A data-centre operator needs a battery-powered inspection robot that patrols its cold aisles by itself, day and night. It reads lamps and displays on the racks with a zoom camera, looks for hot spots with a thermal camera, and logs air quality and noise. Technicians do these rounds now and miss the night hours. The operator runs the robots itself and pays for every repair, so its own staff must be able to change wearing parts.

The robot works indoors on 600 mm raised-floor tiles, among people and open rack doors. No lead may hang outside where a handle could catch it. Pressing a stop button must halt all motion safely (IEC 60204-1). The cameras must stay where they point if power fails.

The maker is a small builder of special machines with four fitters. Tooling for the whole robot may cost €40,000.

| Need | Target or limit |
|---|---|
| Volume | 100 a year |
| Parking space | one 600 × 600 mm tile |
| Turning on the spot | within a 750 mm circle |
| Height on the move | 1,300 mm, cameras at any angle |
| Body covers, so that staff can reach over | 950 mm high |
| Highest display, read square on | 1,750 mm above the floor |
| Raising the cameras fully | 10 s |
| Camera aim | all round, 60° up and down, repeating within 0.3° |
| Camera head, with later cameras | 10 kg |
| Robot mass | 80 kg |
| Speed | 1.2 m/s |
| Ramps | 1:12 |
| Running time; recharging | 8 h; 4 h |
| Existing dock | two contacts 110 mm apart, 135 mm above the floor, reaching out 60 mm, 29 V 15 A |
| Touch that stops it | 75 N |
| Works cost | €16,000 |

The designer's answer:

The brief pulls two ways. The cameras must reach 1,750 mm, yet the robot parks on one tile and keeps its covers under 950 mm. Height and narrow stance therefore decide most of the layout.

**Standing and driving on one tile**

I put two driven wheels at mid-length and a castor near each corner, so the robot turns about its own centre. Steered wheels would need two more drives. Mecanum wheels would rattle the cameras over tile joints.

At the 80 kg limit, a 1:12 ramp takes 65 N, rolling about 16 N and a start at 0.5 m/s² another 40 N: 121 N in all. Two 170 mm hub motors of 6 Nm give 2 × 6/0.085 = 141 N without gears or belts to service. Each has a 6 Nm power-off brake. Even with half the robot's 690 N on one wheel, its hollow, flatted axle sees only 345 × 36/332 = 37 N/mm² at the clamp.

Six rigid wheels would leave the driven pair hanging at the foot of a ramp. The castors touch the floor 401 mm apart, so a 1:12 break needs about 8 mm of wheel travel. I hang each wheel on a trailing arm that lets it rise 10 and drop 18 mm. A spring presses it down: 52 N × 183/108, plus some 37 N of wheel and arm, is about 125 N. With the wheel 8 mm down, some 100 N remains. Driving forward adds 46/108 of its force to this load, so at a friction of 0.6 the pair still grips with 2 × 100 × 0.6/(1 − 0.6 × 46/108) = 161 N.

The arms are milled aluminium and turn on stainless pins in bronze bushes. They hang under a 4 mm laser-cut steel base plate, with a 3 mm steel deck on six aluminium posts above. Steel is cheap, takes threads at this thickness, and its weight is useful down here.

**Reaching 1,750 mm from under 950**

A fixed mast breaks the travelling height. A single sliding stage is the cheaper alternative. The tilting head needs 86 mm above its axis, so that axis may travel at 1,214 mm and, with the lens 8 mm below it, must rise at least 544. Under 950 mm there is 858 mm of guide above the mast foot. Carriages spanning 288, the screw's foot and nut at 58 and an 18 mm buffer leave 494. One stage falls short, and setting its carriages closer would let the raised mast sway more.

So I use three aluminium sleeves and two strokes of 370 mm. A second motor for the upper stage would ride up with the mast and need power there. Instead, a ball screw lifts the middle sleeve, and two 2 mm wire ropes over sheaves in that sleeve lift the inner one twice as far. One motor does all the lifting, which also serves the cost aim.

I estimate the middle stage at 7.3 kg and the inner at 5.1. With a 10 kg head, the nut lifts 9.81 × (7.3 + 2 × 15.1) = 368 N before guide friction. A 0.64 Nm servo on a 5 mm lead at 81% gives 650 N. Its 1,900 N peak stays within the static rating of the two angular-contact bearings, some 2.5 kN each. A ball screw runs back under load, so the servo has a brake. It can't stand in line below the screw, with only 76 mm under the base plate; it stands beside it and drives through a toothed belt underneath. If the belt breaks, that brake holds nothing and the head drops. The screw itself needs a power-off brake, tripped by a broken belt; its size and room have to be worked out.

Sliding rails with polymer-lined carriages guide both stages without grease. A 31 N push at the raised head puts 31 × 1,262/226 = 173 N on the most loaded carriage. The carriages on one side float 0.5 mm, so bowed extrusions can't bind them. A switch at each rope stops the lift if the rope goes slack.

**Aiming the cameras**

The head turns on a hollow spindle, with a camera pod at each end of a hollow tilt shaft. Both axes use a small stepper, a steel worm and a 50-tooth bronze wheel. The motor gives 0.15 Nm at the 330 rpm needed for 40°/s; through 50:1 at 35% that is 2.6 Nm. Turning a 10 kg head, taken at 0.11 m radius, up to speed in 0.2 s takes 0.42 Nm. A lens 0.5 kg heavier, 66 mm out, adds 0.32 Nm on tilt. Direct drives would need brakes to hold; this worm's lead angle is 3.3°, so it holds by friction.

The pan bearings sit 14 mm apart. A 50 N knock at the tilt axis loads the upper one with 50 × 70.5/14 = 252 N, little for a 35 mm bore. The tilt bearings stand in opposite walls of the housing. Backlash is 0.04 mm at 20 mm radius, or 0.11°. Shifting the worms' frame sets the pan mesh, and a shim under it sets the tilt mesh. An absolute ring on each wheel makes homing unnecessary.

**Covers, tooling and leads**

An injection mould for one cover this size could use up the tooling money. Nose, tower shell and arch are therefore vacuum-formed in 3 mm ABS, with 3° of draft, then routed and painted. The two bumper halves come from one EPDM mould, turned half round. The sleeves and pods are extruded, since dies are cheap and the length does the work. The frame's plates are laser-cut, with holes tapped in jigs. Lidar plinth, belt guard and mast filler are sintered in PA12, as 100 a year don't justify moulds. Motors, screw, rails, bearings, castors, battery, sensors and computers are bought.

A drag chain follows the middle sleeve. A coiled line inside the mast follows the inner one and ends at a slip ring in the spindle. Camera leads pass through the tilt shaft, so nothing hangs outside.

The stop button and bumper strips act on a safety relay. It cuts the head's drives at once, ramps the wheels down at 1.5 m/s² (0.8 s from 1.2 m/s; the gentler ramp that a descent needs isn't in the model yet), and removes torque after 0.9 s. The brakes fall only then.

**Building it and opening it again**

Castors, arms and wheels go on the base plate first. The mast is built on a bench and bolted in whole but for its top plate, followed by lift drive, battery tray, posts, deck and electronics. The head is built up on top of the mast, and the covers come last; they come off with the head in place. A rear hatch gives access to the fuses of power board, charging guard and brake release; the battery's own two are behind the nose. The belt is changed from below. The battery slides out forward, but lidar, nose and a bar must come off first. Two dowels bring the lidar back to its place.

**Check against the brief**

- Parking: met, 564 × 566 mm over the bumper on a 600 mm tile. Turning: met, 662 of 750 mm.
- Height: met, 1,121 mm level and 1,163 at the worst tilt, of 1,300. Covers: met, 863 of 950 mm.
- Display height: missed in use. The lenses reach 1,809 mm or more, but the mast may rise only on stabilisers.
- Raising: missed in use, as the mast may not rise without stabilisers. The lift alone needs 740 mm at 100 mm/s, or 7.4 s plus ramps, to be tested; the stabilisers must swing out in what is left of the 10 s.
- Aim: met for range, all round and 90° each way. Repeatability to be tested, because mast play adds to the 0.11°.
- 10 kg head: met for lifting force, as 368 of 650 N leaves 282 for guide friction; sway, and the balance of heavier cameras on the tilt axis, to be tested.
- Mass: about 70 kg by estimate, without screw brake, scanner and stabilisers; to be weighed with them.
- Speed: met except on a descent, 1.2 m/s at 810°/s with the mast down. Down a ramp the controller must allow only 0.3 m/s; the operator has yet to say whether that will do. With the mast up, it must keep the robot standing still, where the model still allows 0.2 m/s.
- Ramp: met for force and wheel travel, though the crest uses 8 of the 10 mm of rise. A full stop downhill asks 70 × (1.5 + 0.8) = 161 N of the tyres, but braking takes load off the trailing arms, which leaves a grip of 2 × 125 × 0.6/(1 + 0.6 × 46/108) = 119 N. They would slide and the stop would take longer. So before a descent, which has to be marked on its map, the controller must lower the speed to 0.3 m/s and the braking to 0.4 m/s²: 80 × (0.4 + 0.8) = 96 N, over in 0.75 s and 0.11 m, within the 180 mm that the floor sensors see ahead; to be tested.
- Running: 1,024 Wh at an expected 110 W is 9.3 h, so 8 h uses 86% of the pack; to be tested with the scanner's draw added.
- Recharging: 40 Ah at 15 A is 2.7 h plus the taper; to be tested.
- Dock: met. The contacts, 110 mm apart and 135 mm up, sit 30 mm behind the bumper's edge, within the dock's 60 mm reach. The charge guard behind them, with its 20 A fuse, takes the dock's 29 V and 15 A.
- Touch: missed. The bumper answers to about 55 N along the straight front by estimate, to be tested, but from 1.2 m/s the robot then runs on for 1.2²/(2 × 1.5) = 0.48 m. A safety-rated scanner must stop it before it reaches anyone; its place and cost have to be worked out.
- Stop button, and cameras holding still without power: missed if the lift belt breaks, as the screw has no brake of its own. Otherwise provided for by relay, brakes and worms; to be tested.
- Leads: met, none runs where a handle could catch it.
- Inspection: lidar, both cameras, air sensor and microphone are in the model; patrols and readings to be tested in an aisle.
- Wearing parts: the belt comes out from below, castors and wheels with the covers off; the ropes need the mast taken out. Times, and whether the operator's staff can do that last job, to be tested.
- Volume: not shown; the four fitters' hours for 100 a year have to be worked out.
- Cost and tooling: not costed. Formed covers, one bumper mould and one lift motor serve them, but quotes and hours must be added up against €16,000 and €40,000 before release.

The main weakness is a sideways push on the raised head. The castors carry about 440 N, and a swivelled castor may stand only 128 mm from the centre line. Two of them unload at 56 Nm, or 31 N at the head. The tile allows no wider stance when parked. Stabilisers must therefore swing out before the mast rises and stay out until it is down. Their way past the bumper is open, their reach needs a tipping sum and a push test, and they cost mass and aisle room. The battery change is slow, and releasing the brakes to push the robot needs some charge. Both stay open: the operator must say whether that change will do, and the wheel brakes need a hand release.

The model that follows has no screw brake, scanner, stabilisers, hand release for the wheel brakes, or controller rules that slow descents and bar driving with the mast up yet, and it can't be released without them all.

design.py (build123d, millimetres) builds the pieces and their assembly, and ends with product, the parts list, where each made piece names the folder of its shop programs. Its other words: bodies: what moves as one, the first standing still; joins: how the copies of a body hold; joints: a tree, each at 0 in the pose drawn; stops: copies that meet at the end of a range; couples: gears, screws, belts and cables; rolls: how it runs on the floor; springs: their two ends; cables: drawn only; order: each copy with the way it comes from, and how far; show: about six seconds of the product at work; along: threaded on before the wire is fixed; carries: the load of its use; yearly: how many are made in a year; spec: the ratings, loads, sizes and flows of such a product; drives: what moves each axis; tools: tool points with their payload; unit: two parts of one bought reducer or screw. Part 1 of 6:

FILE: design.py
"""Data-centre inspection robot: two hub wheels, a two-stage mast and a pan-tilt head with two cameras."""
import functools
import math

from build123d import *


UP, DOWN, FRONT, BACK, LEFT, RIGHT = (Vector(v) for v in ((0, 0, 1), (0, 0, -1), (0, -1, 0), (0, 1, 0), (-1, 0, 0), (1, 0, 0)))
STANDING, HANGING = (Align.CENTER, Align.CENTER, Align.MIN), (Align.CENTER, Align.CENTER, Align.MAX)
SIDES = (1, -1)
PITCH = {2: 0.4, 3: 0.5, 4: 0.7, 5: 0.8, 6: 1, 8: 1.25}  # ISO metric coarse
CLEAR = {2: 2.4, 3: 3.4, 4: 4.5, 5: 5.5, 6: 6.6, 8: 9}  # ISO 273 medium
LEAD_IN, PRESS, TAPE, NIP = 0.5, 0.01, 0.2, 0.2  # NIP: how far a clamped bearing stands out of its seat
DOWEL, DOWEL_L, SLIP = 5, 10, 0.02  # ISO 2338: pressed into one piece, a slip fit in the other
PLINTH_SLIP, PLINTH_FLOAT, NECK_FLOAT = 0.1, 0.6, 0.25  # the second dowel of a pair stands in a slot, with this float toward and away from the first
LOCK_NUTS = {3: (5.5, 2.4, 4), 4: (7, 3.2, 5), 5: (8, 4.7, 6.2), 6: (10, 5.2, 7), 8: (13, 6.8, 9.2)}  # ISO 10511: across flats, hexagon, height

# Body shells
WALL, EDGE_R, DRAFT, RUN_OUT = 3, 4, 3, 20  # the sides and the top lean by the forming draft
SKIRT_Z, HALF_W, HALF_L, END_HALF, FACET_Y = 88, 237, 240, 170, 100
SEAM_Y, SEAM, SHELL_HOLE = -15, 1, 5.5  # where nose and arch meet the tower shell; the shells float on their M4 screws
MAST_PLAY, FILLER_BOSS, FILLER_BOSS_D = 3, (50, 8), 12  # the notch for the mast, and the piece that closes it
STEP_Z, RECESS_Y, RECESS_Z, BROW_Z = 167, -165, (235, 381), 460
CROWN_Z, CROWN_HALF, WING_Z, LEDGE_Y, LEDGE_Z = 556, 140, (498, 563), -120, 615
TOWER_Z, TOWER_R, BEVEL = 863, 112, 45
BACK_BEVEL, ARCH_FLANGE, PANEL_INSET = 20, 18, 3
SLOPE, FACE_Y = math.tan(math.radians(DRAFT)), SEAM_Y - BEVEL
VENT_X, VENT_Z, VENT_D, VENT_PITCH, VENT_ROWS, VENT_COLUMNS = 102, 423, 3, 8, 5, 12
BUTTON_Z, BUTTON_D, BUTTON_TRAVEL, PANEL_HOLE = 346, 36, 4, 22.3  # IEC 60947-5-1 panel hole
STRIP_HALF, STRIP_Z, STRIP_TAB, STRIP_R, STRIP_T = 168, (106, 119, 150), (80, 89), (14, 7, 2), 2
SONAR_X, SONAR_Z, CORNER_SONAR_Y, CORNER_SONAR_Z, SONAR_D, SONAR_FACE, SONAR_THREAD = 98, 135, -175, 125, 24, 12, 18
LIDAR_Y, LIDAR_D, LIDAR_TOP, PLINTH_W, PLINTH_Z, PLINTH_TAPER = -158, 100, 671, 104, 619, 3
LIDAR_Z, LIDAR_FOOT_D, LIDAR_PIN_X, LIDAR_LEADS, PLINTH_CORE, PLINTH_FLOOR, PLINTH_SCREW, PLINTH_GRIP = 603, 88, 24, (8, 37), 96, 6, 40, 12
HATCH_HALF, HATCH_Z, COVER_LAP, COVER_SCREW_X, COVER_SCREW_Z = 120, (340, 760), 24, 133, (360, 550, 740)  # service opening
BATTEN, BOSS_D, BOSS_X, BOSS_Z = (20, 10, 420), 20, 158, (650, 750)
FAN, FAN_HOLES, FAN_X, FAN_Z, INLET_Z = 80, 71.5, 50, 690, 400  # 80 mm fans
SWITCH_X, SWITCH_Z, REAR_BUTTON_Z, CONTACT_X, CONTACT_BLOCK = 100, 210, 803, 55, (146, 36, 8)
AIR_BOX, GASKET_T = (112, 56, 30), 2

# Bumper
RAIL_X, RAIL_Y, RAIL_SIDE, RAIL_CUT, RAIL_R = 254, 255, 120, 30, 45
RAIL_H, RAIL_T, BUMPER_GAP = 35, 4, 1  # the carrier rail
BUMPER_Z, BUMPER_RIBS, RIB_R, BUMPER_SEAM = (40, 85), (28, 26), 12, (1, 2)  # the seam along its top: how far out from the rail, and how wide
# A web behind each rib bears on the contact strip, which closes after 1 mm. Along the whole straight front that takes 55 N, of the drives' 141
BUMPER_WALL, BUMPER_WEB, BUMPER_ROOT, SWITCH_STRIP = 2, 3, 4, (30, 12)
RIB_Z, RAIL_Z = (BUMPER_Z[0] + RIB_R, BUMPER_Z[1] - RIB_R), sum(BUMPER_Z) / 2

# Frame
BASE_Z, BASE_T, DECK_Z, DECK_T, TIE_Z, PLATE_T, SHELF_Z = 76, 4, 290, 3, 830, 4, 555
FLOOR, DECK = BASE_Z + BASE_T, DECK_Z + DECK_T
POST, POST_XY = 30, [(150, -135), (118, 45), (150, 146)]
UPRIGHT, UPRIGHT_X, UPRIGHT_Y = 20, 130, (5, 180)
DECK_HALF, DECK_Y, DECK_NOTCH, GROMMET_X, GROMMET_Y = 226, (-156, 193), (113, -8), (60, 116), -135
SIDE_PLATE_Z, SIDE_SCREW_Z, FRONT_PLATE_HALF, FRONT_PLATE_TOP, FRONT_SCREW_Z = (325, 590), (340, 550), 172, 790, (590, 770)
FUSE_PLATE_Z, FUSE_SCREW_Z = (465, 585), (480, 570)  # behind the service cover
BRACKET_T, BRACKET_W, BRACKET_LEG, BRACKET_HOLE = 4, 24, 24, 16
BATTERY, BATTERY_HANDLE, TRAY_T, TRAY_HALF, TRAY_WALL, STRAP_W, STRAP_SCREW = (210, 150, 190), (110, 32, 70), 2, 129, 45, 35, (120, 10)
BATTERY_PLUGS = {"load": (80, 70), "charge": (-80, 70), "data": (80, 92)}  # on its front face
BATTERY_VOLTS, STRAP_PLAY, PAD_T, PAD_GAP, BAR, BAR_Z, BAR_SCREW_Z = 25.6, 1, 3, 2, (30, 20, 3), 107, 4
BAR_Y = POST_XY[0][1] - POST / 2
BATTERY_Y = BAR_Y + PAD_GAP + BATTERY[1] / 2
FUSE_HOLDER, FUSE_STUD, LEAD_CLIP_Z = (52, 24, 22), 16, 200  # the battery's fuses on the front posts, and their leads' clips on the others
TRIM_WALL, TRIM_GRIP, TRIM_END = 1.5, 6, 4  # the trim on the edges of the deck's notch
CASTOR_X, CASTOR_Y, CASTOR_HOLES, CASTOR_D, CASTOR_TRAIL, CASTOR_PLATE_T = 148, (206, -195), (20, 19), 50, 20, 2.5  # the rear pair, behind the mast, as far out as it can swivel inside the bumper
# The floor-drop sensors look out under the bumper, and see the floor to 180 ahead of the front castors and 170 behind the rear ones: enough to stop from 0.6 m/s.
# It goes faster only forward, over floor that the lidar has swept.
DROP_XY, DROP_H, DROP_DIP, DROP_TOE, DROP_SCREWS, DROP_LEAD = (96, 239), 46, 35, 35, (-13, -23), (116, 143)

# Wheel drives
WHEEL_D, WHEEL_W, TRACK, AXLE_D, AXLE_FLATS = 170, 45, 400, 16, 14
ARM_X, ARM_W, ARM_R, ARM_TAIL, PIVOT_Y, PIVOT_Z, SWING = 150, 28, 14, (-6, 4), -108, 46, (-5.5, 9.5)  # the wheel rises 10 and drops 18
PIN_D, BUSH_D, BUSH_L, BUSH_FLANGE, BLOCK, BLOCK_FLOOR, CHEEK_GAP, BLOCK_SCREW = 12, 16, 12, 1.5, (56, 36, 42), 6, 31.4, (22, 8)
CLAMP_HALF, CLAMP_SCREW_Y, CAP_NOSE_T = 27, 17, 10
SPRING_Y, SPRING_D, SPRING_WIRE, SPRING_COILS, SPRING_FITTED, SPRING_FREE = 75, 28, 2, 9, 86, 136  # 52 N
SEAT_T, SEAT_SPIGOT, SEAT_ADJUST, BRIDGE, BRIDGE_SCREW, BRIDGE_FOOT = 4, 10, 8, (30, 36, 4), 32, 38
STOP_Y, STOP_D, STOP_H = -52, 20, 10
AXLE_Z, AXLE_SEAT = WHEEL_D / 2, AXLE_D + 0.2
SPRING_Z = PIVOT_Z + ARM_TAIL[1] + SEAT_T
BRIDGE_Z = SPRING_Z + SPRING_FITTED + SEAT_T + SEAT_ADJUST  # its underside

# Mast
MIDDLE_W, INNER_W, MIDDLE_TOP, CAP_T, HEAD_Z, TOP_PLATE = 140, 80, 907, 10, 990, (128, 120, 6)
MAST_Y, MIDDLE_D, STAGE = 90, 120, 370  # each of the two stages rises by STAGE
TUBE_WALL, TUBE_PAD, SHEAVE_PAD, FIXED_WALL, FIXED_WEB, FIXED_Y = 3, 6.5, 5, 4, 3, (-70, 42)
FIXED_PORTS, MIDDLE_PORT, INNER_PORT = [(89, -62), (89, 35)], (62, 52), 33  # screw ports of the profiles
FOOT_T, FOOT_BOSS, FOOT_SCREW, BEARING_CAP_PCD, SOCKET_ROOM = 12, (56, 25), (60, 45), 44, (32, 6)
NUT_Z, NUT_PLATE_T, NUT_D, NUT_PCD, INNER_Z, INNER_FOOT_T = 150, 12, 28, 38, 180, 10  # ball nut 1605
GUIDE_W, GUIDE_H, GUIDE_L, GUIDE_HOLES = 15, 24, 660, range(30, 660, 120)  # size 15 sliding guide
CARRIAGE_W, CARRIAGE_L, CARRIAGE_HOLES, CARRIAGE_SPAN, CARRIAGE_FLOAT = 47, 62, (19, 15), 226, 0.5  # those toward -x float, and take up the extrusions' bow
CARRIAGE_SEAT, RAIL_SEAT, RAIL_WALL = 0.5, 1, 5  # how deep the seats are milled, and the wall left behind a lower rail
BUFFER_H, STOP_POST_X, INNER_BUFFER_Y = 18, 50, 42
SCREW_D, SCREW_LEAD, SCREW_TOP, JOURNAL_D, SCREW_END_D, THRUST_BEARING = 16, 5, 575, 12, 10, (12, 28, 8)  # bearings 7001
SHEAVE_Z, SHEAVE_R, SHEAVE_RIM, SHEAVE_W, SHEAVE_BORE, ROPE_Y, ROPE_D = 820, 24, 27, 10, 12, 49.5, 2
KEEPER_R, KEEPER_SCREW, ROPE_STUD, ROPE_END_L, ROPE_NUT_ROOM, ROPE_SWITCH_SCREWS = (27.5, 37), (6, 32), 35, 20, (11, 8), (-29, -38)
ROPE_SET, ROPE_ROLLER = 16, 49  # over the mast foot: a lower terminal's shoulder, which can be drawn 12 down or let 10 up, and its switch's roller
BELT_Z, BELT_W, BELT_SPAN, PULLEY_TEETH, PULLEY_D = 60, 9, 105, 20, 30.7  # HTD 310-5M, under the base plate
BELT_SLACK, BELT_GUARD, GUARD_EAR = 5, (60, 28, 2.5), (37, 62)  # how far the motor slides each way; the guard, with room for the rear rope's stud
SERVO, SERVO_PILOT, SERVO_PCD, SERVO_SHAFT, MOTOR_PLATE, MOTOR_PLATE_SCREW = 60, 50, 70, 14, (100, 66, 6), (41, 16)  # 60 mm servo flange
GUARD_L, LIMIT_Y, LIMIT_IN, LIMIT_L = 430, 20, 14, 30  # each limit sensor is set 1 mm off a carriage screw
MAST_LINE_D, GLAND_X, CLIP_Z, MAST_SOCKET, MAST_PLUG = 6, 29, 850, 14, (15, 38)
CLIP_T, CLIP_W, CLIP_TAB, CLIP_D, LOOM_D, FRONT_CLIP, SIDE_CLIP = 2, 12, 7, 6, 13, (76, 312), (110, 332)  # P-clips of two sizes, and where they sit on the fixed sleeve
CHAIN_T, CHAIN_R, CHAIN_X, CHAIN_Z = 9, 38, 38, (175, 340)  # drag chain R38; z: moving end, fixed end
CHAIN_LINKS, CHAIN_PITCH = 23, 16.7  # the stroke needs 324 of these 384 mm
CHAIN_END, CHAIN_STANDOFF, CHAIN_SCREW_X, CHAIN_SCREW_Z = (12, 16, 24), 20, (37, 49), (345, 359)
PULLEY_KEYS, PULLEY_KEY_L = {SCREW_END_D: (3, 1.8), SERVO_SHAFT: (5, 3)}, 16  # DIN 6885 for each shaft: width, and depth of the seat
FIXED_HALF, SERVO_Z = MIDDLE_W / 2 - CARRIAGE_SEAT + GUIDE_H + RAIL_WALL, FLOOR + MOTOR_PLATE[2]
CHAIN_Y = MAST_Y + MIDDLE_D / 2 + CHAIN_STANDOFF + CHAIN_END[1] / 2
CHAIN_BEND_Z = (sum(CHAIN_Z) + CHAIN_LINKS * CHAIN_PITCH - math.pi * CHAIN_R) / 2 + CHAIN_END[2]
FIXED_Z, MIDDLE_Z, INNER_TUBE_Z = FLOOR + FOOT_T, NUT_Z + NUT_PLATE_T, INNER_Z + INNER_FOOT_T
GUIDE_TOPS = (TIE_Z - BUFFER_H, MIDDLE_TOP - CAP_T - BUFFER_H)  # where each stage's upper carriages stop
LOW_CARRIAGES, HIGH_CARRIAGES = ([top - STAGE - CARRIAGE_L / 2 - k * CARRIAGE_SPAN for k in (1, 0)] for top in GUIDE_TOPS)
LOW_GUIDE_Z, HIGH_GUIDE_Z = (top - 1 - GUIDE_L for top in GUIDE_TOPS)
LIMIT_Z = (LOW_CARRIAGES[0] - CARRIAGE_HOLES[1], LOW_CARRIAGES[1] + CARRIAGE_HOLES[1] + STAGE)

# Head
NECK_D, NECK_FLANGE, NECK_SCREW = 90, 6, (53, 49)
HOUSING_W, HOUSING_Z, HOUSING_TOP, HOUSING_R, HOUSING_EDGE, TILT_Z = 124, 1022, 1119, 14, 10, 1077
HOUSING_D, HOUSING_ROOM, ROOM_R, HOUSING_FLOOR, LID_H, LID_SCREW = 144, (106, 136), 10.5, 6, 12, (57, 45)
POD_W, POD_H, POD_R, FACE_RIM, HOOD_T, HOOD_DROP, HOOD_GAP = 90, 80, 9, 2.5, 2, 27, 4
POD_L, POD_WALL, POD_PORT, FACE_T, BACK_T, HOOD_L, HOOD_SCREW_Y, CAMERA_SCREW_Y = 120, 4, (36, 31), 6, 4, 150, 40, 20
LENS_Z, BEZEL_D, WINDOW_D, WINDOW_T, LAMP_XZ, LAMP_D = -8, 48, 42, 3, (17, 24.5), 16
THERMAL_Z, THERMAL_D, MICROPHONE_D, WIPER_XZ, WIPER_L, WIPER_W, WIPER_T, WIPER_LIFT = -6, 32, 7, (28, -21), 50, 7, 0.5, 3
WIPER_CASE, WIPER_CASE_Y, WIPER_LUGS, WIPER_LUG_T, WIPER_PILOT = (8, 17), (-6, 17.5), (-8.5, 20), 1, 6  # an 8 mm micro servo, seen from its shaft
CAMERA_W, CAMERA_H, CAMERA_Y, ZOOM_L, THERMAL_L, POD_SOCKET_H = 42, 50, 12 - POD_L / 2, 80, 76, 3
ZOOM_SOCKETS, THERMAL_SOCKETS = ((0, -6, 14), (14, 8, 6), (-14, 8, 6)), ((0, -6, 14), (0, 8, 6))  # keyed, on the rear faces: x, z and width, for the head board, then lamps or microphone
LAMP_RIM, WIPER_SADDLE = 0.7, 28  # the leaf presses the blade's middle with 1 N
PAN_BEARING, TILT_BEARING, WORM_BEARING = (35, 47, 7), (20, 32, 7), (6, 15, 5)  # 6807, 6804, 696
HUB_Z, HUB_D, HUB_PCD, HUB_LIP, SPINDLE_FLANGE, SPINDLE_PCD, SPINDLE_PILOT, SPINDLE_BORE, SLIP_RING_X = 1001, 68, 57, 2, (56, 4), 46, 36, 13, 10.5
MODULE, TEETH, WORM_D, WORM_L, BACKLASH = 0.8, 50, 14, 20, 0.04  # the backlash comes off the wheel alone: 0.11 degrees
WHEEL_FACE, WHEEL_HUB, SHAFT_D, SHAFT_BORE, SHAFT_HALF, KEY = 8, (30, 16), 20, 12, 80, (4, 12)  # DIN 6885 key
TILT_WORM_X, FRAME_HALF, FRAME_FLOOR, FRAME_TOP, FRAME_WALLS, FRAME_TOE, FRAME_SCREW = 30.5, 50, 3, 1084, (-29, -22, 22, 28), 12, (44, 12)
FRAME_WINDOW, FRAME_SLIDE, SHIM_T = 49, 0.25, 0.5  # the frame slides along x to set the pan mesh, and its shim sets the tilt mesh
RETAINER, RETAINER_SCREW = (19, 31, 3), 12
FELT_T, FELT_SQUEEZE, FELT_W = 4, 0.2, (5, 3)  # soft wool felt, SAE F-26, which only brushes its face
STEPPER, STEPPER_L, STEPPER_HOLES, STEPPER_PILOT = 42, 34, 31, 22  # NEMA 17
FLANGE_D, FLANGE_PCD, FLANGE_HUB, FLANGE_SCREW_X, SHAFT_WINDOW_X = 46, 37, 30, 75, -20
TILT_PIN, TILT_PIN_R, TILT_GROOVE, TILT_STOP = (3, 6), 20, (3.6, 3), 94  # a pin in each flange meets its groove's ends at 95 degrees
NECK_DOWEL_X, FRAME_DOWEL_X, TAB_WASHER, TAB = 41, 44, (36, 1), (4, 1.5)  # washer MB4
HEAD_BOARD, HEAD_STANDOFF, POWER_BOARD, POWER_BOARD_YZ, POWER_STANDOFF, BOARD_T = (88, 80), 18, (130, 90), (85, 470), 10, 1.6
HEAD_GAP = FELT_T - FELT_SQUEEZE  # between the housing and the neck or a pod
NECK_H, POD_X = HOUSING_Z - HEAD_GAP - HEAD_Z, HOUSING_W / 2 + HEAD_GAP + POD_W / 2
CENTRES = (MODULE * TEETH + WORM_D) / 2
WORM_Z, WORM_XS, WORM_LEAD = TILT_Z - CENTRES, (-CENTRES, TILT_WORM_X), math.pi * MODULE
HELIX = math.degrees(math.atan(MODULE / WORM_D))
SHIM_Z, LID_Z = HOUSING_Z + HOUSING_FLOOR, HOUSING_TOP - LID_H
FRAME_Z = SHIM_Z + SHIM_T
PAN_BEARING_Z = (HUB_Z + HUB_LIP, HOUSING_Z + 2 - PAN_BEARING[2])
WHEEL_FOOT = WHEEL_FACE / 2 + WHEEL_HUB[1]


# Places

def on(points, out):
    """A place at each point, its z along out."""
    return [Plane(Vector(p), z_dir=out).location for p in points]


def pair(x, y, z):
    return [Vector(s * x, y, z) for s in SIDES]


def four(x, y, z, cx=0, cy=0):
    return [Vector(cx + s * x, cy + t * y, z) for t in SIDES for s in SIDES]


def corners(x, y):
    return [(p.X, p.Y) for p in four(x, y, 0)]


def circle(pcd, count, z, start=45):
    return [Vector(pcd / 2, 0, z).rotate(Axis.Z, start + k * 360 / count) for k in range(count)]


def mirrored(half):
    """A whole outline from its +x half."""
    return half + [(-x, y) for x, y in half[::-1]]


def side_x(y):
    return HALF_W - abs(y - SEAM_Y) * SLOPE


def side_bracket(s, y, z):
    out = Vector(s, math.copysign(SLOPE, y - SEAM_Y), 0).normalized()
    return Plane(Vector(s * side_x(y), y, z) - out * WALL, x_dir=out, z_dir=UP).location


def corner_sonar(s):
    a, b = Vector(s * END_HALF, -HALF_L, CORNER_SONAR_Z), Vector(s * side_x(-FACET_Y), -FACET_Y, CORNER_SONAR_Z)
    return Plane(a + (b - a) * ((CORNER_SONAR_Y - a.Y) / (b.Y - a.Y)), z_dir=(b - a).cross(UP) * s).location


def guide_place(s, x, z):
    return Plane((s * x, MAST_Y, z), x_dir=(0, s, 0), z_dir=(s, 0, 0)).location


def side_plate_place(s, y, z):
    return Plane((s * (UPRIGHT_X + UPRIGHT / 2 + PLATE_T), y, z), x_dir=(0, 0, -s), z_dir=(s, 0, 0)).location


def behind_uprights(x, z, out=0):
    return Plane((x, UPRIGHT_Y[1] + UPRIGHT / 2 + out, z), x_dir=LEFT, z_dir=BACK).location


def on_front_post(s, plug):
    """A fuse holder, with its lower stud level with a plug of the battery."""
    return Plane((s * POST_XY[0][0], BAR_Y, FLOOR + TRAY_T + BATTERY_PLUGS[plug][1] + FUSE_STUD), x_dir=UP, z_dir=FRONT).location


def clip_eye(d):
    """The middle of a P-clip's loop, seen from its screw hole."""
    return Pos(CLIP_TAB + d / 2, 0, d / 2 + 1.1)


def swung(y, z, angle):
    """Where a point of a swing arm comes to lie."""
    pivot = Vector(0, PIVOT_Y, PIVOT_Z)
    return pivot + (Vector(0, y, z) - pivot).rotate(Axis.X, -angle)


MAST = Pos(0, MAST_Y, 0)
FACING_FRONT, FACING_BACK = Plane.XZ.location, Plane((0, 0, 0), x_dir=LEFT, z_dir=BACK).location
ALONG_X = Plane((0, 0, 0), x_dir=FRONT, z_dir=RIGHT).location
UPSIDE_DOWN, HALF_TURN = Rot(180, 0, 0), Rot(0, 0, 180)
BROW = Vector(0, -HALF_L - RECESS_Y, BROW_Z - RECESS_Z[1]).normalized()  # up the overhang
VENTS = [Plane(Vector(s * VENT_X, RECESS_Y, RECESS_Z[1]) + BROW * ((VENT_Z - RECESS_Z[1]) / BROW.Z), x_dir=RIGHT, z_dir=RIGHT.cross(BROW)).location for s in SIDES]
VENT_HOLES = [((c - (VENT_COLUMNS - 2 + abs(r)) / 2) * VENT_PITCH, r * VENT_PITCH) for r in range(-(VENT_ROWS // 2), VENT_ROWS // 2 + 1) for c in range(VENT_COLUMNS)]  # chevrons that point outward
BEHIND_VENTS = [at * Pos(0, 0, -WALL) * UPSIDE_DOWN for at in VENTS]
FRONT_SONARS, CORNER_SONARS, REAR_SONARS = on(pair(SONAR_X, -HALF_L, SONAR_Z), FRONT), [corner_sonar(s) for s in SIDES], on(pair(SONAR_X, HALF_L, SONAR_Z), BACK)
BUTTON = Pos(0, RECESS_Y, BUTTON_Z) * FACING_FRONT
MAIN_SWITCH, CHARGE_SOCKET, RESET_BUTTON, RELEASE_BUTTON = REAR_PARTS = on([p for z in (SWITCH_Z, REAR_BUTTON_Z) for p in pair(SWITCH_X, HALF_L, z)], BACK)
RAIL_BRACKETS = [Plane(p, x_dir=out, z_dir=DOWN).location for t in (-1, 1) for s in SIDES
                 for p, out in (((s * (RAIL_X - RAIL_T), t * 40, BASE_Z), (s, 0, 0)), ((s * 60, t * (RAIL_Y - RAIL_T), BASE_Z), (0, t, 0)))]
BASE_BRACKETS = [Plane(p, x_dir=BACK, z_dir=UP).location for p in pair(65, HALF_L - WALL, FLOOR)]
TIE_BRACKETS = [Plane(p, x_dir=BACK, z_dir=DOWN).location for p in pair(24, HALF_L - WALL, TIE_Z)]
DECK_BRACKETS = [side_bracket(s, y, DECK) for y in (-55, 50) for s in SIDES]
SHELF_BRACKETS = [side_bracket(s, -50, SHELF_Z) for s in SIDES]
NOSE_BRACKETS, TOWER_BRACKETS = DECK_BRACKETS[:2] + SHELF_BRACKETS, DECK_BRACKETS[2:] + BASE_BRACKETS + TIE_BRACKETS
BRACKETS = RAIL_BRACKETS + BASE_BRACKETS + DECK_BRACKETS + SHELF_BRACKETS + TIE_BRACKETS
CASTORS = [p for y in CASTOR_Y for p in pair(CASTOR_X, y, BASE_Z)]
CASTOR_SCREWS = [p for c in CASTORS for p in four(*CASTOR_HOLES, BASE_Z - CASTOR_PLATE_T, c.X, c.Y)]
POSTS = [p for x, y in POST_XY for p in pair(x, y, FLOOR)]
UPRIGHTS = [p for y in UPRIGHT_Y for p in pair(UPRIGHT_X, y, DECK)]
PIVOTS = pair(ARM_X, PIVOT_Y, PIVOT_Z)
BLOCK_SCREWS = [p for c in PIVOTS for p in four(*BLOCK_SCREW, FLOOR, c.X, c.Y)]
WHEELS = [Plane((s * TRACK / 2, 0, AXLE_Z), x_dir=BACK, z_dir=(s, 0, 0)).location for s in SIDES]
SPRINGS = pair(ARM_X, SPRING_Y, SPRING_Z)
BRIDGE_SCREWS = [Vector(p.X, p.Y + s * BRIDGE_SCREW, FLOOR + BRIDGE[2]) for p in SPRINGS for s in SIDES]
DROP_SENSORS = [Pos(p) * Rot(0, 0, (90 - math.copysign(90, p.Y)) - math.copysign(DROP_TOE, p.X * p.Y)) for p in four(*DROP_XY, BASE_Z)]
DROP_SENSOR_SCREWS = [at * Pos(0, y, -3) * UPSIDE_DOWN for at in DROP_SENSORS for y in DROP_SCREWS]
BAR_AT = Pos(0, BAR_Y, BAR_Z) * FACING_FRONT
LOW_GUIDES, HIGH_GUIDES = ([guide_place(s, w / 2 - CARRIAGE_SEAT, z) for s in SIDES] for w, z in ((MIDDLE_W, LOW_GUIDE_Z), (INNER_W, HIGH_GUIDE_Z)))
CARRIAGES = [guide_place(s, w / 2 - CARRIAGE_SEAT, z) for s in SIDES for w, zs in ((MIDDLE_W, LOW_CARRIAGES), (INNER_W, HIGH_CARRIAGES)) for z in zs]
SHEAVES = [Plane((0, MAST_Y + s * ROPE_Y, SHEAVE_Z), x_dir=RIGHT, z_dir=(0, s, 0)).location for s in SIDES]
FIXED_ROPE_ENDS, MOVING_ROPE_ENDS = ([Vector(way * s * SHEAVE_R, s * ROPE_Y, 0) for s in SIDES] for way in (1, -1))
KEEPERS = [Plane((0, MAST_Y + s * (MIDDLE_D / 2 - SHEAVE_PAD), SHEAVE_Z), x_dir=LEFT * s, z_dir=BACK * s).location for s in SIDES]
KEEPER_SCREWS = [at * Pos(p) for at in KEEPERS for p in pair(*KEEPER_SCREW, SHEAVE_PAD)]
ROPE_SWITCHES = [MAST * Pos(p + UP * FIXED_Z) * Rot(0, 0, turn) for p, turn in zip(FIXED_ROPE_ENDS, (0, 180))]
ROPE_SWITCH_HOLES = [at * Pos(x, 0, 2) for at in ROPE_SWITCHES for x in ROPE_SWITCH_SCREWS]
CHAIN_STANDOFFS = on([(x, MAST_Y + MIDDLE_D / 2, NUT_Z + NUT_PLATE_T / 2) for x in CHAIN_SCREW_X], BACK)
CHAIN_FEET = [behind_uprights(UPRIGHT_X, z) for z in CHAIN_SCREW_Z]
CABLE_CLIP = Pos(0, MAST_Y + INNER_W / 2 - TUBE_WALL, CLIP_Z) * FACING_FRONT
POST_CLIPS = [Plane((p.X + s * POST / 2, p.Y, LEAD_CLIP_Z), x_dir=UP, z_dir=RIGHT * s).location for p, s in zip(POSTS[2:], (1, -1, -1, 1))]
FRONT_CLIPS = [Plane((s * FRONT_CLIP[0], MAST_Y + FIXED_Y[0], FRONT_CLIP[1]), x_dir=RIGHT * s, z_dir=FRONT).location for s in SIDES]
SIDE_CLIPS = [Plane((s * FIXED_HALF, *SIDE_CLIP), x_dir=DOWN, z_dir=RIGHT * s).location for s in SIDES]
LEAD_CLIPS, LOOM_CLIPS = POST_CLIPS + [FRONT_CLIPS[0], SIDE_CLIPS[1]], [FRONT_CLIPS[1], SIDE_CLIPS[0]]
SIDE_TRIM_Y = (POST_XY[1][1] + POST / 2 + TRIM_END, DECK_Y[1] - TRIM_END)
FRONT_TRIM = Pos(0, DECK_NOTCH[1], DECK_Z)
SIDE_TRIMS = [Pos(s * DECK_NOTCH[0], sum(SIDE_TRIM_Y) / 2, DECK_Z) * Rot(0, 0, s * 90) for s in SIDES]
FILLER_BOSSES = pair(*FILLER_BOSS, TIE_Z + PLATE_T)
FLOOR_LEADS = [Vector(s * 212, -s * 110, BASE_Z) for s in SIDES] + four(*DROP_LEAD, BASE_Z)  # of the bumper, and of the drop sensors
GROMMETS = [p for x in GROMMET_X for p in pair(x, GROMMET_Y, DECK_Z)]
PODS = [MAST * Pos(s * POD_X, 0, TILT_Z) for s in SIDES]
POD_TUBES = [PODS[0], PODS[1] * HALF_TURN]
ZOOM_FACE, THERMAL_FACE = (at * Pos(0, -POD_L / 2, 0) * FACING_FRONT for at in PODS)
POD_BACKS = [at * Pos(0, POD_L / 2, 0) * FACING_BACK for at in PODS]
TRUNNIONS = [MAST * Plane((s * HOUSING_W / 2, 0, TILT_Z), x_dir=FRONT, z_dir=(s, 0, 0)).location for s in SIDES]
WORM_WHEELS = [MAST * Pos(0, 0, WORM_Z), MAST * Pos(TILT_WORM_X, 0, TILT_Z) * ALONG_X]
WORM_AXES = [MAST * Pos(x, 0, WORM_Z) * FACING_BACK for x in WORM_XS]
WORM_PHASES = (90, 180)
FRAME_SCREWS = corners(*FRAME_SCREW) + [(x + math.copysign(9, x), FRAME_WALLS[0] - FRAME_TOE / 2) for x in WORM_XS]  # one ahead of each bearing wall takes its worm's thrust
HEAD_BOARD_HOLES = [(x, y) for x in WORM_XS for y in (sum(FRAME_WALLS[:2]) / 2, sum(FRAME_WALLS[2:]) / 2)]
POWER_BOARD_AT = side_plate_place(1, *POWER_BOARD_YZ) * Rot(0, 0, 90)
POWER_BOARD_HOLES = [(p.X, p.Y) for p in four(POWER_BOARD[0] / 2 - 5, POWER_BOARD[1] / 2 - 5, 0)]

# Cased electronics: place, size, number of screws, sockets on the lid, sockets in the face toward -y
EAR, EAR_T, SOCKET_H = 12, 2, 8
UNITS = {
    "Wheel driver": (Pos(-115, -65, DECK), (140, 90, 32), 4, [(-50, 25), (-20, 25), (45, -10), (20, -30), (-10, -30), (45, 20), (-40, -30), (12, 25)], []),
    "Motion controller": (Pos(115, -65, DECK), (120, 90, 30), 4, [(x, y) for y in (-28, 0, 28) for x in range(-48, 49, 24)], []),
    "Contactor": (Pos(0, -82, DECK) * Rot(0, 0, 90), (44, 48, 40), 2, [(x, y) for x in (-11, 11) for y in (-13, 13)], []),
    "Fuse holder": (on_front_post(1, "load"), FUSE_HOLDER, 2, [(-FUSE_STUD, 0), (FUSE_STUD, 0)], []),
    "Charge fuse": (on_front_post(-1, "charge"), FUSE_HOLDER, 2, [(-FUSE_STUD, 0), (FUSE_STUD, 0)], []),
    "Computer": (side_plate_place(-1, 90, 485), (110, 140, 50), 4, [], [(-36, 16), (-12, 16), (12, 16)]),
    "Network switch": (side_plate_place(-1, 80, 372), (66, 110, 58), 2, [], [(x, z) for z in (12, 29, 46) for x in (-22, 0, 22)]),
    "Lift driver": (side_plate_place(1, 85, 372), (66, 118, 40), 4, [], [(x, z) for z in (12, 29) for x in (-23, -8, 8, 23)]),
    "Safety relay": (side_plate_place(1, 95, 553), (45, 100, 60), 2, [], [(x, z) for x in (11, -11) for z in range(8, 60, 11)]),
    "Router": (Pos(0, UPRIGHT_Y[0] - UPRIGHT / 2 - PLATE_T, 690) * FACING_FRONT, (110, 70, 28), 2, [], [(-20, 14), (20, 14)]),
    "Return bar": (Pos(0, MAST_Y + FIXED_Y[0], 390) * FACING_FRONT, (96, 20, 14), 2, [(x, 0) for x in (-36, -12, 12, 36)], []),
    "Board fuse": (behind_uprights(70, 560, PLATE_T), (36, 20, 22), 2, [], [(-9, 12), (9, 12)]),
    "Charge guard": (behind_uprights(-55, 495, PLATE_T), (86, 36, 22), 2, [], [(x, 12) for x in range(-32, 33, 16)]),
    "Release fuse": (behind_uprights(0, 560, PLATE_T), (36, 20, 22), 2, [], [(-9, 12), (9, 12)]),
}


HEAD_PLUGS = {"slip ring": (15, -1), "zoom": (-13, -1), "thermal": (-30, -1), "wiper": (0, -1), "pan motor": (-27, 1), "pan encoder": (-7, 1), "tilt encoder": (11, 1), "tilt motor": (30, 1)}  # x, and the front or rear edge
POWER_PLUGS = {"computer": (-1, -31), "controller": (-1, -21), "relay": (-1, -9), "switch": (-1, 2), "lidar": (-1, 9), "zoom link": (-1, 18), "thermal link": (-1, 30),
               "supply": (1, -26), "mast": (1, 0), "router": (1, 19), "fans": (1, 28)}  # the front or rear edge, and height on the board


def ear_holes(name):
    _, (w, d, _), count, *_ = UNITS[name]
    return four((w + EAR) / 2, d / 2 - 10, EAR_T) if count == 4 else pair((w + EAR) / 2, 0, EAR_T)


def unit_screws(*names):
    return [UNITS[name][0] * Pos(p) for name in names for p in ear_holes(name)]


def foot_screws(brackets):
    return [at * Pos(-BRACKET_HOLE, 0, BRACKET_T) for at in brackets]


def leg_screws(brackets, through):
    return [at * Pos(through, 0, BRACKET_HOLE) * Rot(0, 90, 0) for at in brackets]


def seen_from(origin, places, z):
    """Where these places lie in a flat piece that stands at origin, at its height z."""
    return [Vector(p.X, p.Y, z) for p in ((origin.inverse() * at).position for at in places)]


DECK_UNITS, MAST_UNITS, POST_UNITS, FUSE_UNITS = ("Wheel driver", "Motion controller", "Contactor"), ("Return bar",), ("Fuse holder", "Charge fuse"), ("Board fuse", "Charge guard", "Release fuse")
FUSE_PLATE, FUSE_SCREWS = behind_uprights(0, sum(FUSE_PLATE_Z) / 2), [behind_uprights(s * UPRIGHT_X, z, PLATE_T) * Rot(0, 0, 90) for z in FUSE_SCREW_Z for s in SIDES]
SIDE_UNITS = {1: ("Lift driver", "Safety relay"), -1: ("Computer", "Network switch")}
SIDE_PLATES = {s: Plane((s * (UPRIGHT_X + UPRIGHT / 2), sum(UPRIGHT_Y) / 2, sum(SIDE_PLATE_Z) / 2), x_dir=(0, s, 0), z_dir=(s, 0, 0)).location for s in SIDES}
SIDE_SCREWS = {s: [side_plate_place(s, y, z) for y in UPRIGHT_Y for z in SIDE_SCREW_Z] for s in SIDES}
FRONT_PLATE_Y = UPRIGHT_Y[0] - UPRIGHT / 2
FRONT_SCREWS = [Plane(p, x_dir=DOWN, z_dir=FRONT).location for z in FRONT_SCREW_Z for p in pair(UPRIGHT_X, FRONT_PLATE_Y - PLATE_T, z)]
BOSSES = [p for z in BOSS_Z for p in pair(BOSS_X, FRONT_PLATE_Y - PLATE_T, z)]
COVER_SCREWS = [p for z in COVER_SCREW_Z for p in pair(COVER_SCREW_X, HALF_L, z)]
COVER_AT = Pos(0, HALF_L, sum(HATCH_Z) / 2) * FACING_BACK
FANS = [Pos(p) * FACING_BACK for p in pair(FAN_X, HALF_L, FAN_Z)]
FAN_SCREWS = [at * Pos(p) for at in FANS for p in four(FAN_HOLES / 2, FAN_HOLES / 2, WALL)]


# Features

def holes(points, out, d, depth):
    with Locations(*on(points, out)):
        Cylinder(d / 2, depth, align=HANGING, mode=Mode.SUBTRACT)


def holes_at(places, d, depth):
    with Locations(*places):
        Cylinder(d / 2, depth, align=HANGING, mode=Mode.SUBTRACT)


def blind_threads(points, out, m, depth):
    holes(points, out, m, depth)
    holes(points, out, m - PITCH[m], depth + 3 * PITCH[m])


def countersunk(points, out, m, depth):
    """For ISO 10642 screws."""
    holes(points, out, CLEAR[m], depth)
    with Locations(*on(points, out)):
        Cone(m / 2, 1.12 * m, 0.62 * m, align=HANGING, mode=Mode.SUBTRACT)


def counterbored(points, out, m, depth, head):
    holes(points, out, CLEAR[m], depth)
    holes(points, out, 1.5 * m + 2, head)


def seat(point, out, d, depth):
    """A bore with its lead-in."""
    holes([point], out, d, depth)
    with Locations(*on([point], out)):
        Cone(d / 2, d / 2 + LEAD_IN, LEAD_IN, align=HANGING, mode=Mode.SUBTRACT)


def slab(x, y, z, mode=Mode.ADD):
    """A block between two values on each axis."""
    with Locations((min(x), min(y), min(z))):
        Box(abs(x[1] - x[0]), abs(y[1] - y[0]), abs(z[1] - z[0]), align=Align.MIN, mode=mode)


def outline(points, r=0, plane=Plane.XY):
    with BuildSketch(plane) as s:
        area = sum(a[0] * b[1] - a[1] * b[0] for a, b in zip(points, points[1:] + points[:1]))
        Polygon(*(points if area > 0 else points[::-1]), align=None)
        if r:
            fillet(s.vertices(), r)
    return s.sketch


def rounded(w, h, r, plane=Plane.XY):
    with BuildSketch(plane) as s:
        RectangleRounded(w, h, r)
    return s.sketch


def dowel_slot(at, travel, slip=SLIP):
    """It holds a dowel across, and lets it lie off by travel each way along x."""
    with BuildSketch(Plane(at)) as s:
        SlotCenterToCenter(2 * travel, DOWEL + slip)
    return s.sketch


def stepped(start, *steps, bore=0, lead=LEAD_IN):
    """Half section of a turned piece: (diameter, end) steps from start, round a bore of one diameter or of such steps; lead chamfers each outer corner."""
    def flank(rows):
        return [(d / 2, z) for (d, end), before in zip(rows, [start] + [r[1] for r in rows]) for z in (before, end)]
    corners, points = flank(steps) + flank(bore if isinstance(bore, list) else [(bore, steps[-1][1])])[::-1], []
    for a, b, c in zip(corners[-1:] + corners, corners, corners[1:] + corners):
        u, v = Vector(b) - Vector(a), Vector(c) - Vector(b)
        cut = lead if b[0] > 0 and u.cross(v).Z > 0 and min(u.length, v.length) >= 2.4 * lead else 0
        points += [tuple(Vector(b) - u.normalized() * cut)[:2], tuple(Vector(b) + v.normalized() * cut)[:2]] if cut else [b]
    return outline(points, plane=Plane.XZ)


def folded(points, t, r, plane):
    """Section of a bent sheet: points run along its middle, r is the inside radius."""
    with BuildSketch(plane) as s:
        with BuildLine() as middle:
            FilletPolyline(*points, radius=r + t / 2)
        trace(middle.line, t)
    return s.sketch.clean()


def hexagon(across_flats, z=0):
    with BuildSketch(Plane.XY.offset(z)) as s:
        RegularPolygon(across_flats / 2, 6, major_radius=False)
    return s.sketch


# Body shells

@functools.cache
def nose_form(inset):
    """The nose's flat facets, moved in by inset; it runs on past the trim lines."""
    back, low = SEAM_Y + RUN_OUT, SKIRT_Z - RUN_OUT
    with BuildPart() as form:
        with BuildSketch(Plane.YZ):
            Polygon((back, low - 2 * RUN_OUT), (back, LEDGE_Z + (back - FACE_Y) * SLOPE), (LEDGE_Y, LEDGE_Z + (LEDGE_Y - FACE_Y) * SLOPE), (-HALF_L, CROWN_Z),
                    (-HALF_L, BROW_Z), (RECESS_Y, RECESS_Z[1]), (RECESS_Y, RECESS_Z[0]), (-HALF_L, STEP_Z), (-HALF_L, low), align=None)
            offset(amount=-inset, kind=Kind.INTERSECTION)
        extrude(amount=2 * HALF_W, both=True)
        with BuildSketch():
            Polygon(*mirrored([(END_HALF, -HALF_L), (side_x(-FACET_Y), -FACET_Y), (HALF_W + RUN_OUT * SLOPE, back)]), align=None)
            offset(amount=-inset, kind=Kind.INTERSECTION)
        extrude(amount=TOWER_Z, mode=Mode.INTERSECT)
        for s in SIDES:
            a, b, c = Vector(s * CROWN_HALF, -HALF_L, CROWN_Z), Vector(s * END_HALF, -HALF_L, WING_Z[0]), Vector(s * side_x(-FACET_Y), -FACET_Y, WING_Z[1])
            split(bisect_by=Plane(a, z_dir=(b - a).cross(c - a) * s).offset(-inset), keep=Keep.BOTTOM)
    return form.part


def tower_section(y, inset, low):
    """The tower seen from the front: upright sides and round shoulders."""
    top = TOWER_Z - inset
    with BuildSketch(Plane.XZ.offset(-y)) as s:
        with Locations((0, (top + low) / 2)):
            Rectangle(2 * (HALF_W - inset), top - low)
        fillet(s.vertices().group_by(Axis.Y)[-1], TOWER_R - inset)
    return s.sketch


@functools.cache
def tower_form(inset):
    with BuildPart() as form:
        ends = (SEAM_Y - RUN_OUT, HALF_L - inset)
        loft([tower_section(y, inset + (y - SEAM_Y) * SLOPE, SKIRT_Z - 2 * RUN_OUT + 2 * (y - SEAM_Y) * SLOPE) for y in ends], ruled=True)
        split(bisect_by=Plane((0, HALF_L, TOWER_Z - BACK_BEVEL - (HALF_L - SEAM_Y) * SLOPE), z_dir=BACK + UP).offset(-inset), keep=Keep.BOTTOM)
        for s in SIDES:
            a, b = Vector(s * side_x(FACET_Y), FACET_Y), Vector(s * END_HALF, HALF_L)
            split(bisect_by=Plane(a, z_dir=(b - a).cross(UP * s)).offset(-inset), keep=Keep.BOTTOM)
    return form.part


@functools.cache
def arch_form(inset):
    with BuildPart() as form:
        loft([tower_section(y, SEAM_Y - y + inset * math.sqrt(2), LEDGE_Z - RUN_OUT + FACE_Y - y) for y in (FACE_Y + inset, SEAM_Y + RUN_OUT)], ruled=True)
    return form.part


@functools.cache
def skin(form, inset):
    """A form with its edges rounded: the outside of its shell at 0, the inside at WALL."""
    return form(WALL + EDGE_R).solid().offset_3d([], WALL + EDGE_R - inset, kind=Kind.ARC)


def plinth_opening():
    return rounded(PLINTH_CORE + 2, PLINTH_CORE + 2, 9, Plane((0, LIDAR_Y, SHELF_Z)))


@functools.cache
def make_nose():
    with BuildPart() as nose:
        add(skin(nose_form, 0))
        add(skin(nose_form, WALL), mode=Mode.SUBTRACT)
        slab((-RAIL_X, RAIL_X), (-RAIL_Y, SEAM_Y - SEAM / 2), (SKIRT_Z, TOWER_Z), Mode.INTERSECT)
        extrude(plinth_opening(), PLINTH_Z - SHELF_Z, mode=Mode.SUBTRACT)
        holes_at([at * Pos(s * x, y, 1) for s, at in zip(SIDES, VENTS) for x, y in VENT_HOLES], VENT_D, WALL + 2)
        holes_at([at * Pos(0, 0, 1) for at in FRONT_SONARS + CORNER_SONARS], SONAR_THREAD + 0.5, WALL + 2)
        holes_at([BUTTON * Pos(0, 0, 1)], PANEL_HOLE, WALL + 2)
        holes_at(leg_screws(NOSE_BRACKETS, WALL + 1), SHELL_HOLE, WALL + 2)
    return nose.part


def mast_opening():
    """It is open to the seam, so the shell draws off to the rear with the head in place."""
    front, back = SEAM_Y - 12, MAST_Y + MIDDLE_D / 2 + MAST_PLAY
    return rounded(MIDDLE_W + 2 * MAST_PLAY, back - front, 5, Plane((0, (front + back) / 2, TIE_Z)))


def hatch_outline():
    return rounded(2 * HATCH_HALF, HATCH_Z[1] - HATCH_Z[0], 12, Plane(COVER_AT))


@functools.cache
def make_tower_shell():
    with BuildPart() as shell:
        add(skin(tower_form, 0))
        add(skin(tower_form, WALL), mode=Mode.SUBTRACT)
        slab((-RAIL_X, RAIL_X), (SEAM_Y + SEAM / 2, RAIL_Y), (SKIRT_Z, HEAD_Z), Mode.INTERSECT)
        extrude(mast_opening(), TOWER_Z - TIE_Z, mode=Mode.SUBTRACT)
        extrude(hatch_outline(), WALL + 1, both=True, mode=Mode.SUBTRACT)
        holes_at(leg_screws(TOWER_BRACKETS, WALL + 1), SHELL_HOLE, WALL + 2)
        holes(COVER_SCREWS, BACK, CLEAR[4], WALL + 1)
        holes(pair(CONTACT_X, HALF_L, SONAR_Z), BACK, CLEAR[6], WALL + 1)
        holes_at(REAR_SONARS, SONAR_THREAD + 0.5, WALL + 1)
        holes_at(REAR_PARTS, PANEL_HOLE, WALL + 1)
    return shell.part


@functools.cache
def make_mast_filler():
    front, back = SEAM_Y + SEAM / 2, MAST_Y - MIDDLE_D / 2 - MAST_PLAY
    top = lambda y: TOWER_Z - (y - SEAM_Y) * SLOPE
    with BuildPart() as filler:
        extrude(outline([(front, top(front)), (front, top(front) - WALL), (back, top(back) - WALL), (back, top(back))], plane=Plane.YZ), MIDDLE_W / 2 + MAST_PLAY - SEAM, both=True)
        with Locations(*FILLER_BOSSES):
            Cylinder(FILLER_BOSS_D / 2, top(FILLER_BOSS[1]) - WALL / 2 - TIE_Z - PLATE_T, align=STANDING)
        holes(FILLER_BOSSES, DOWN, 5, 12)
    return filler.part


def arch_opening():
    return tower_section(FACE_Y, BEVEL + ARCH_FLANGE, LEDGE_Z - 12)


@functools.cache
def make_arch():
    with BuildPart() as arch:
        add(skin(arch_form, 0))
        add(skin(arch_form, WALL), mode=Mode.SUBTRACT)
        slab((-RAIL_X, RAIL_X), (-RAIL_Y, SEAM_Y - SEAM / 2), (LEDGE_Z + BEVEL * SLOPE + 0.5, HEAD_Z), Mode.INTERSECT)
        extrude(arch_opening(), WALL + 1, both=True, mode=Mode.SUBTRACT)
    return arch.part


@functools.cache
def make_tower_panel():
    with BuildPart() as panel:
        extrude(tower_section(0, BEVEL + PANEL_INSET, LEDGE_Z + 0.5), WALL, dir=FRONT)
    return panel.part


@functools.cache
def make_panel_boss():
    length = FRONT_PLATE_Y - PLATE_T - FACE_Y + TAPE
    with BuildPart() as boss:
        revolve(stepped(-length, (BOSS_D, 0), bore=[(0, -12), (5, 0)], lead=0), Axis.Z)
    return boss.part

@functools.cache
def make_sensor_strip():
    low, middle, top = (z - SONAR_Z for z in STRIP_Z)
    with BuildPart() as strip:
        with BuildSketch() as face:
            add(outline(mirrored([(STRIP_TAB[0], low), (STRIP_TAB[1], middle), (STRIP_HALF, middle), (STRIP_HALF, top)])))
            for y, r in zip((low, middle, top), STRIP_R):
                fillet(face.vertices().filter_by_position(Axis.Y, y - 0.1, y + 0.1), r)
        extrude(amount=STRIP_T)
        holes(pair(SONAR_X, 0, STRIP_T), UP, SONAR_THREAD + 0.5, STRIP_T)
    return strip.part


@functools.cache
def make_lidar_plinth():
    """Its core stands on the shelf and carries the lidar; its skirt covers the opening in the nose. Its origin is the middle of its top."""
    drop, height, floor = PLINTH_Z - CROWN_Z, PLINTH_Z - SHELF_Z, LIDAR_Z - PLINTH_Z
    flare = 2 * drop * math.tan(math.radians(PLINTH_TAPER))
    with BuildPart() as plinth:
        loft([rounded(PLINTH_W + flare, PLINTH_W + flare, 10, Plane.XY.offset(-drop)), rounded(PLINTH_W, PLINTH_W, 10)], ruled=True)
        fillet(plinth.edges().group_by(Axis.Z)[-1], 2)
        add(skin(nose_form, -SEAM).moved(Pos(0, -LIDAR_Y, -PLINTH_Z)), mode=Mode.SUBTRACT)
        extrude(rounded(PLINTH_CORE, PLINTH_CORE, 8), -height)
        holes([(0, 0, 0)], UP, LIDAR_FOOT_D + 2, -floor)
        with BuildSketch(Plane.XY.offset(-height)) as hollow:
            with PolarLocations(0, 2, angular_range=180):
                Rectangle(PLINTH_CORE - 2 * WALL, 2 * PLINTH_SCREW - 13)
            fillet(hollow.vertices(), 4)
        extrude(amount=height + floor - PLINTH_FLOOR, mode=Mode.SUBTRACT)
        slab((-20, 20), (0, PLINTH_CORE / 2), (-height, floor - PLINTH_FLOOR), Mode.SUBTRACT)  # the leads leave to the rear
        extrude(rounded(2 * LIDAR_LEADS[0] + 12, 12, 4, Plane((0, LIDAR_LEADS[1] - 1, floor))), -PLINTH_FLOOR, mode=Mode.SUBTRACT)
        holes([(0, 0, floor)], UP, 7, PLINTH_FLOOR)
        holes(pair(LIDAR_PIN_X, 0, floor), UP, 4.3, PLINTH_FLOOR)  # for the lidar's two pins
        counterbored(four(PLINTH_SCREW, PLINTH_SCREW, 0), UP, 4, height, height - PLINTH_GRIP)
        with Locations(*pair(PLINTH_SCREW, 0, -height)):  # two dowels bring the lidar back to its place
            Cylinder(7, PLINTH_GRIP, align=STANDING)
        holes([(PLINTH_SCREW, 0, -height)], DOWN, DOWEL + PLINTH_SLIP, PLINTH_GRIP)
        extrude(dowel_slot(Pos(-PLINTH_SCREW, 0, -height), PLINTH_FLOAT, PLINTH_SLIP), PLINTH_GRIP, mode=Mode.SUBTRACT)
    return plinth.part


@functools.cache
def make_service_cover():
    with BuildPart() as cover:
        extrude(rounded(2 * (HATCH_HALF + COVER_LAP), HATCH_Z[1] - HATCH_Z[0] + 2 * COVER_LAP, 16), WALL)
        holes(seen_from(COVER_AT, [Pos(p) for p in COVER_SCREWS] + FAN_SCREWS, WALL), UP, CLEAR[4], WALL)
        with BuildSketch():
            for centre in seen_from(COVER_AT, FANS, 0):
                for k in range(-3, 4):
                    with Locations((centre.X, centre.Y + 9 * k)):
                        SlotOverall(2 * math.sqrt((FAN / 2 - 4) ** 2 - (9 * k) ** 2), 5)
            with Locations((0, INLET_Z - COVER_AT.position.Z)):
                with GridLocations(2 * FAN_X, 9, 2, 7):
                    SlotOverall(FAN, 5)
        extrude(amount=WALL, mode=Mode.SUBTRACT)
    return cover.part


@functools.cache
def make_cover_batten():
    with BuildPart() as batten:
        Box(BATTEN[0], BATTEN[2], BATTEN[1], align=HANGING)
        holes([(0, z - COVER_AT.position.Z, 0) for z in COVER_SCREW_Z], UP, 5, BATTEN[1])
    return batten.part


@functools.cache
def make_contact_block():
    with BuildPart() as block:
        extrude(rounded(*CONTACT_BLOCK[:2], 8), CONTACT_BLOCK[2])
        holes(pair(CONTACT_X, 0, CONTACT_BLOCK[2]), UP, CLEAR[6], CONTACT_BLOCK[2])
    return block.part


@functools.cache
def make_dock_contact():
    with BuildPart() as contact:
        revolve(stepped(-20, (6, -4), (4.4, 0), (24, 5)), Axis.Z)  # M6 stem with its relief
    return contact.part


@functools.cache
def make_air_box():
    w, d, h = AIR_BOX
    with BuildPart() as box:
        extrude(rounded(w, d, 6), h)
        extrude(rounded(w - 6, d - 6, 3), h - 3, mode=Mode.SUBTRACT)
        holes([(0, 0, h)], UP, 8, 3)
    return box.part


@functools.cache
def make_vent_gasket():
    w, d, _ = AIR_BOX
    with BuildPart() as gasket:
        extrude(rounded(w, d, 6), GASKET_T)
        extrude(rounded(w - 12, d - 12, 3), GASKET_T, mode=Mode.SUBTRACT)
    return gasket.part


# Bumper

RAIL_END = RAIL_X - (RAIL_Y - RAIL_SIDE) * math.tan(math.radians(RAIL_CUT))
RAIL_CABLE_HOLE = Vector(RAIL_X, -100, RAIL_Z)


def rail_path(start=BUMPER_GAP):
    """The outer face of the front carrier rail, from the right side round to the left."""
    with BuildLine() as path:
        FilletPolyline(*mirrored([(RAIL_X, -start), (RAIL_X, -RAIL_SIDE), (RAIL_END, -RAIL_Y)]), radius=RAIL_R)
    return path.wire()


def rail_plane(start=BUMPER_GAP):
    return Plane((RAIL_X, -start, 0), x_dir=RIGHT, z_dir=FRONT)


def bumper_ribs(inset=0):
    with BuildSketch() as s:
        for reach, z in zip(BUMPER_RIBS, RIB_Z):
            with Locations((reach - RIB_R, z)):
                Circle(RIB_R)
                Rectangle(reach - RIB_R + RAIL_T, 2 * RIB_R, align=(Align.MAX, Align.CENTER))
        fillet([v for v in s.vertices() if v.X > RIB_R and abs(v.Y - RAIL_Z) < 2], 1.5)
        if inset:
            offset(amount=-inset)
    return s.sketch


def bumper_outside():
    with BuildSketch(rail_plane()) as s:
        add(bumper_ribs())
        with Locations((BUMPER_SEAM[0], BUMPER_Z[1])):
            Circle(BUMPER_SEAM[1] / 2, mode=Mode.SUBTRACT)
    return s.sketch


def bumper_hollow():
    """The room for rail and strip, and the air under the skin."""
    face = SWITCH_STRIP[1]
    with BuildSketch(rail_plane()) as s:
        add(bumper_ribs(BUMPER_WALL))
        with Locations((BUMPER_ROOT, RAIL_Z)):
            Rectangle(BUMPER_RIBS[0], 2 * RAIL_H, align=(Align.MIN, Align.CENTER), mode=Mode.INTERSECT)
            Rectangle(BUMPER_ROOT + RAIL_T, RAIL_H, align=(Align.MAX, Align.CENTER))
        for reach, z in zip(BUMPER_RIBS, RIB_Z):
            with Locations((face, z)):
                Rectangle(reach - face, BUMPER_WEB, align=(Align.MIN, Align.CENTER), mode=Mode.SUBTRACT)
    return s.sketch


@functools.cache
def make_bumper():
    """EPDM of 60 Shore A."""
    with BuildPart() as bumper:
        sweep(bumper_outside() - bumper_hollow(), rail_path())
    return bumper.part
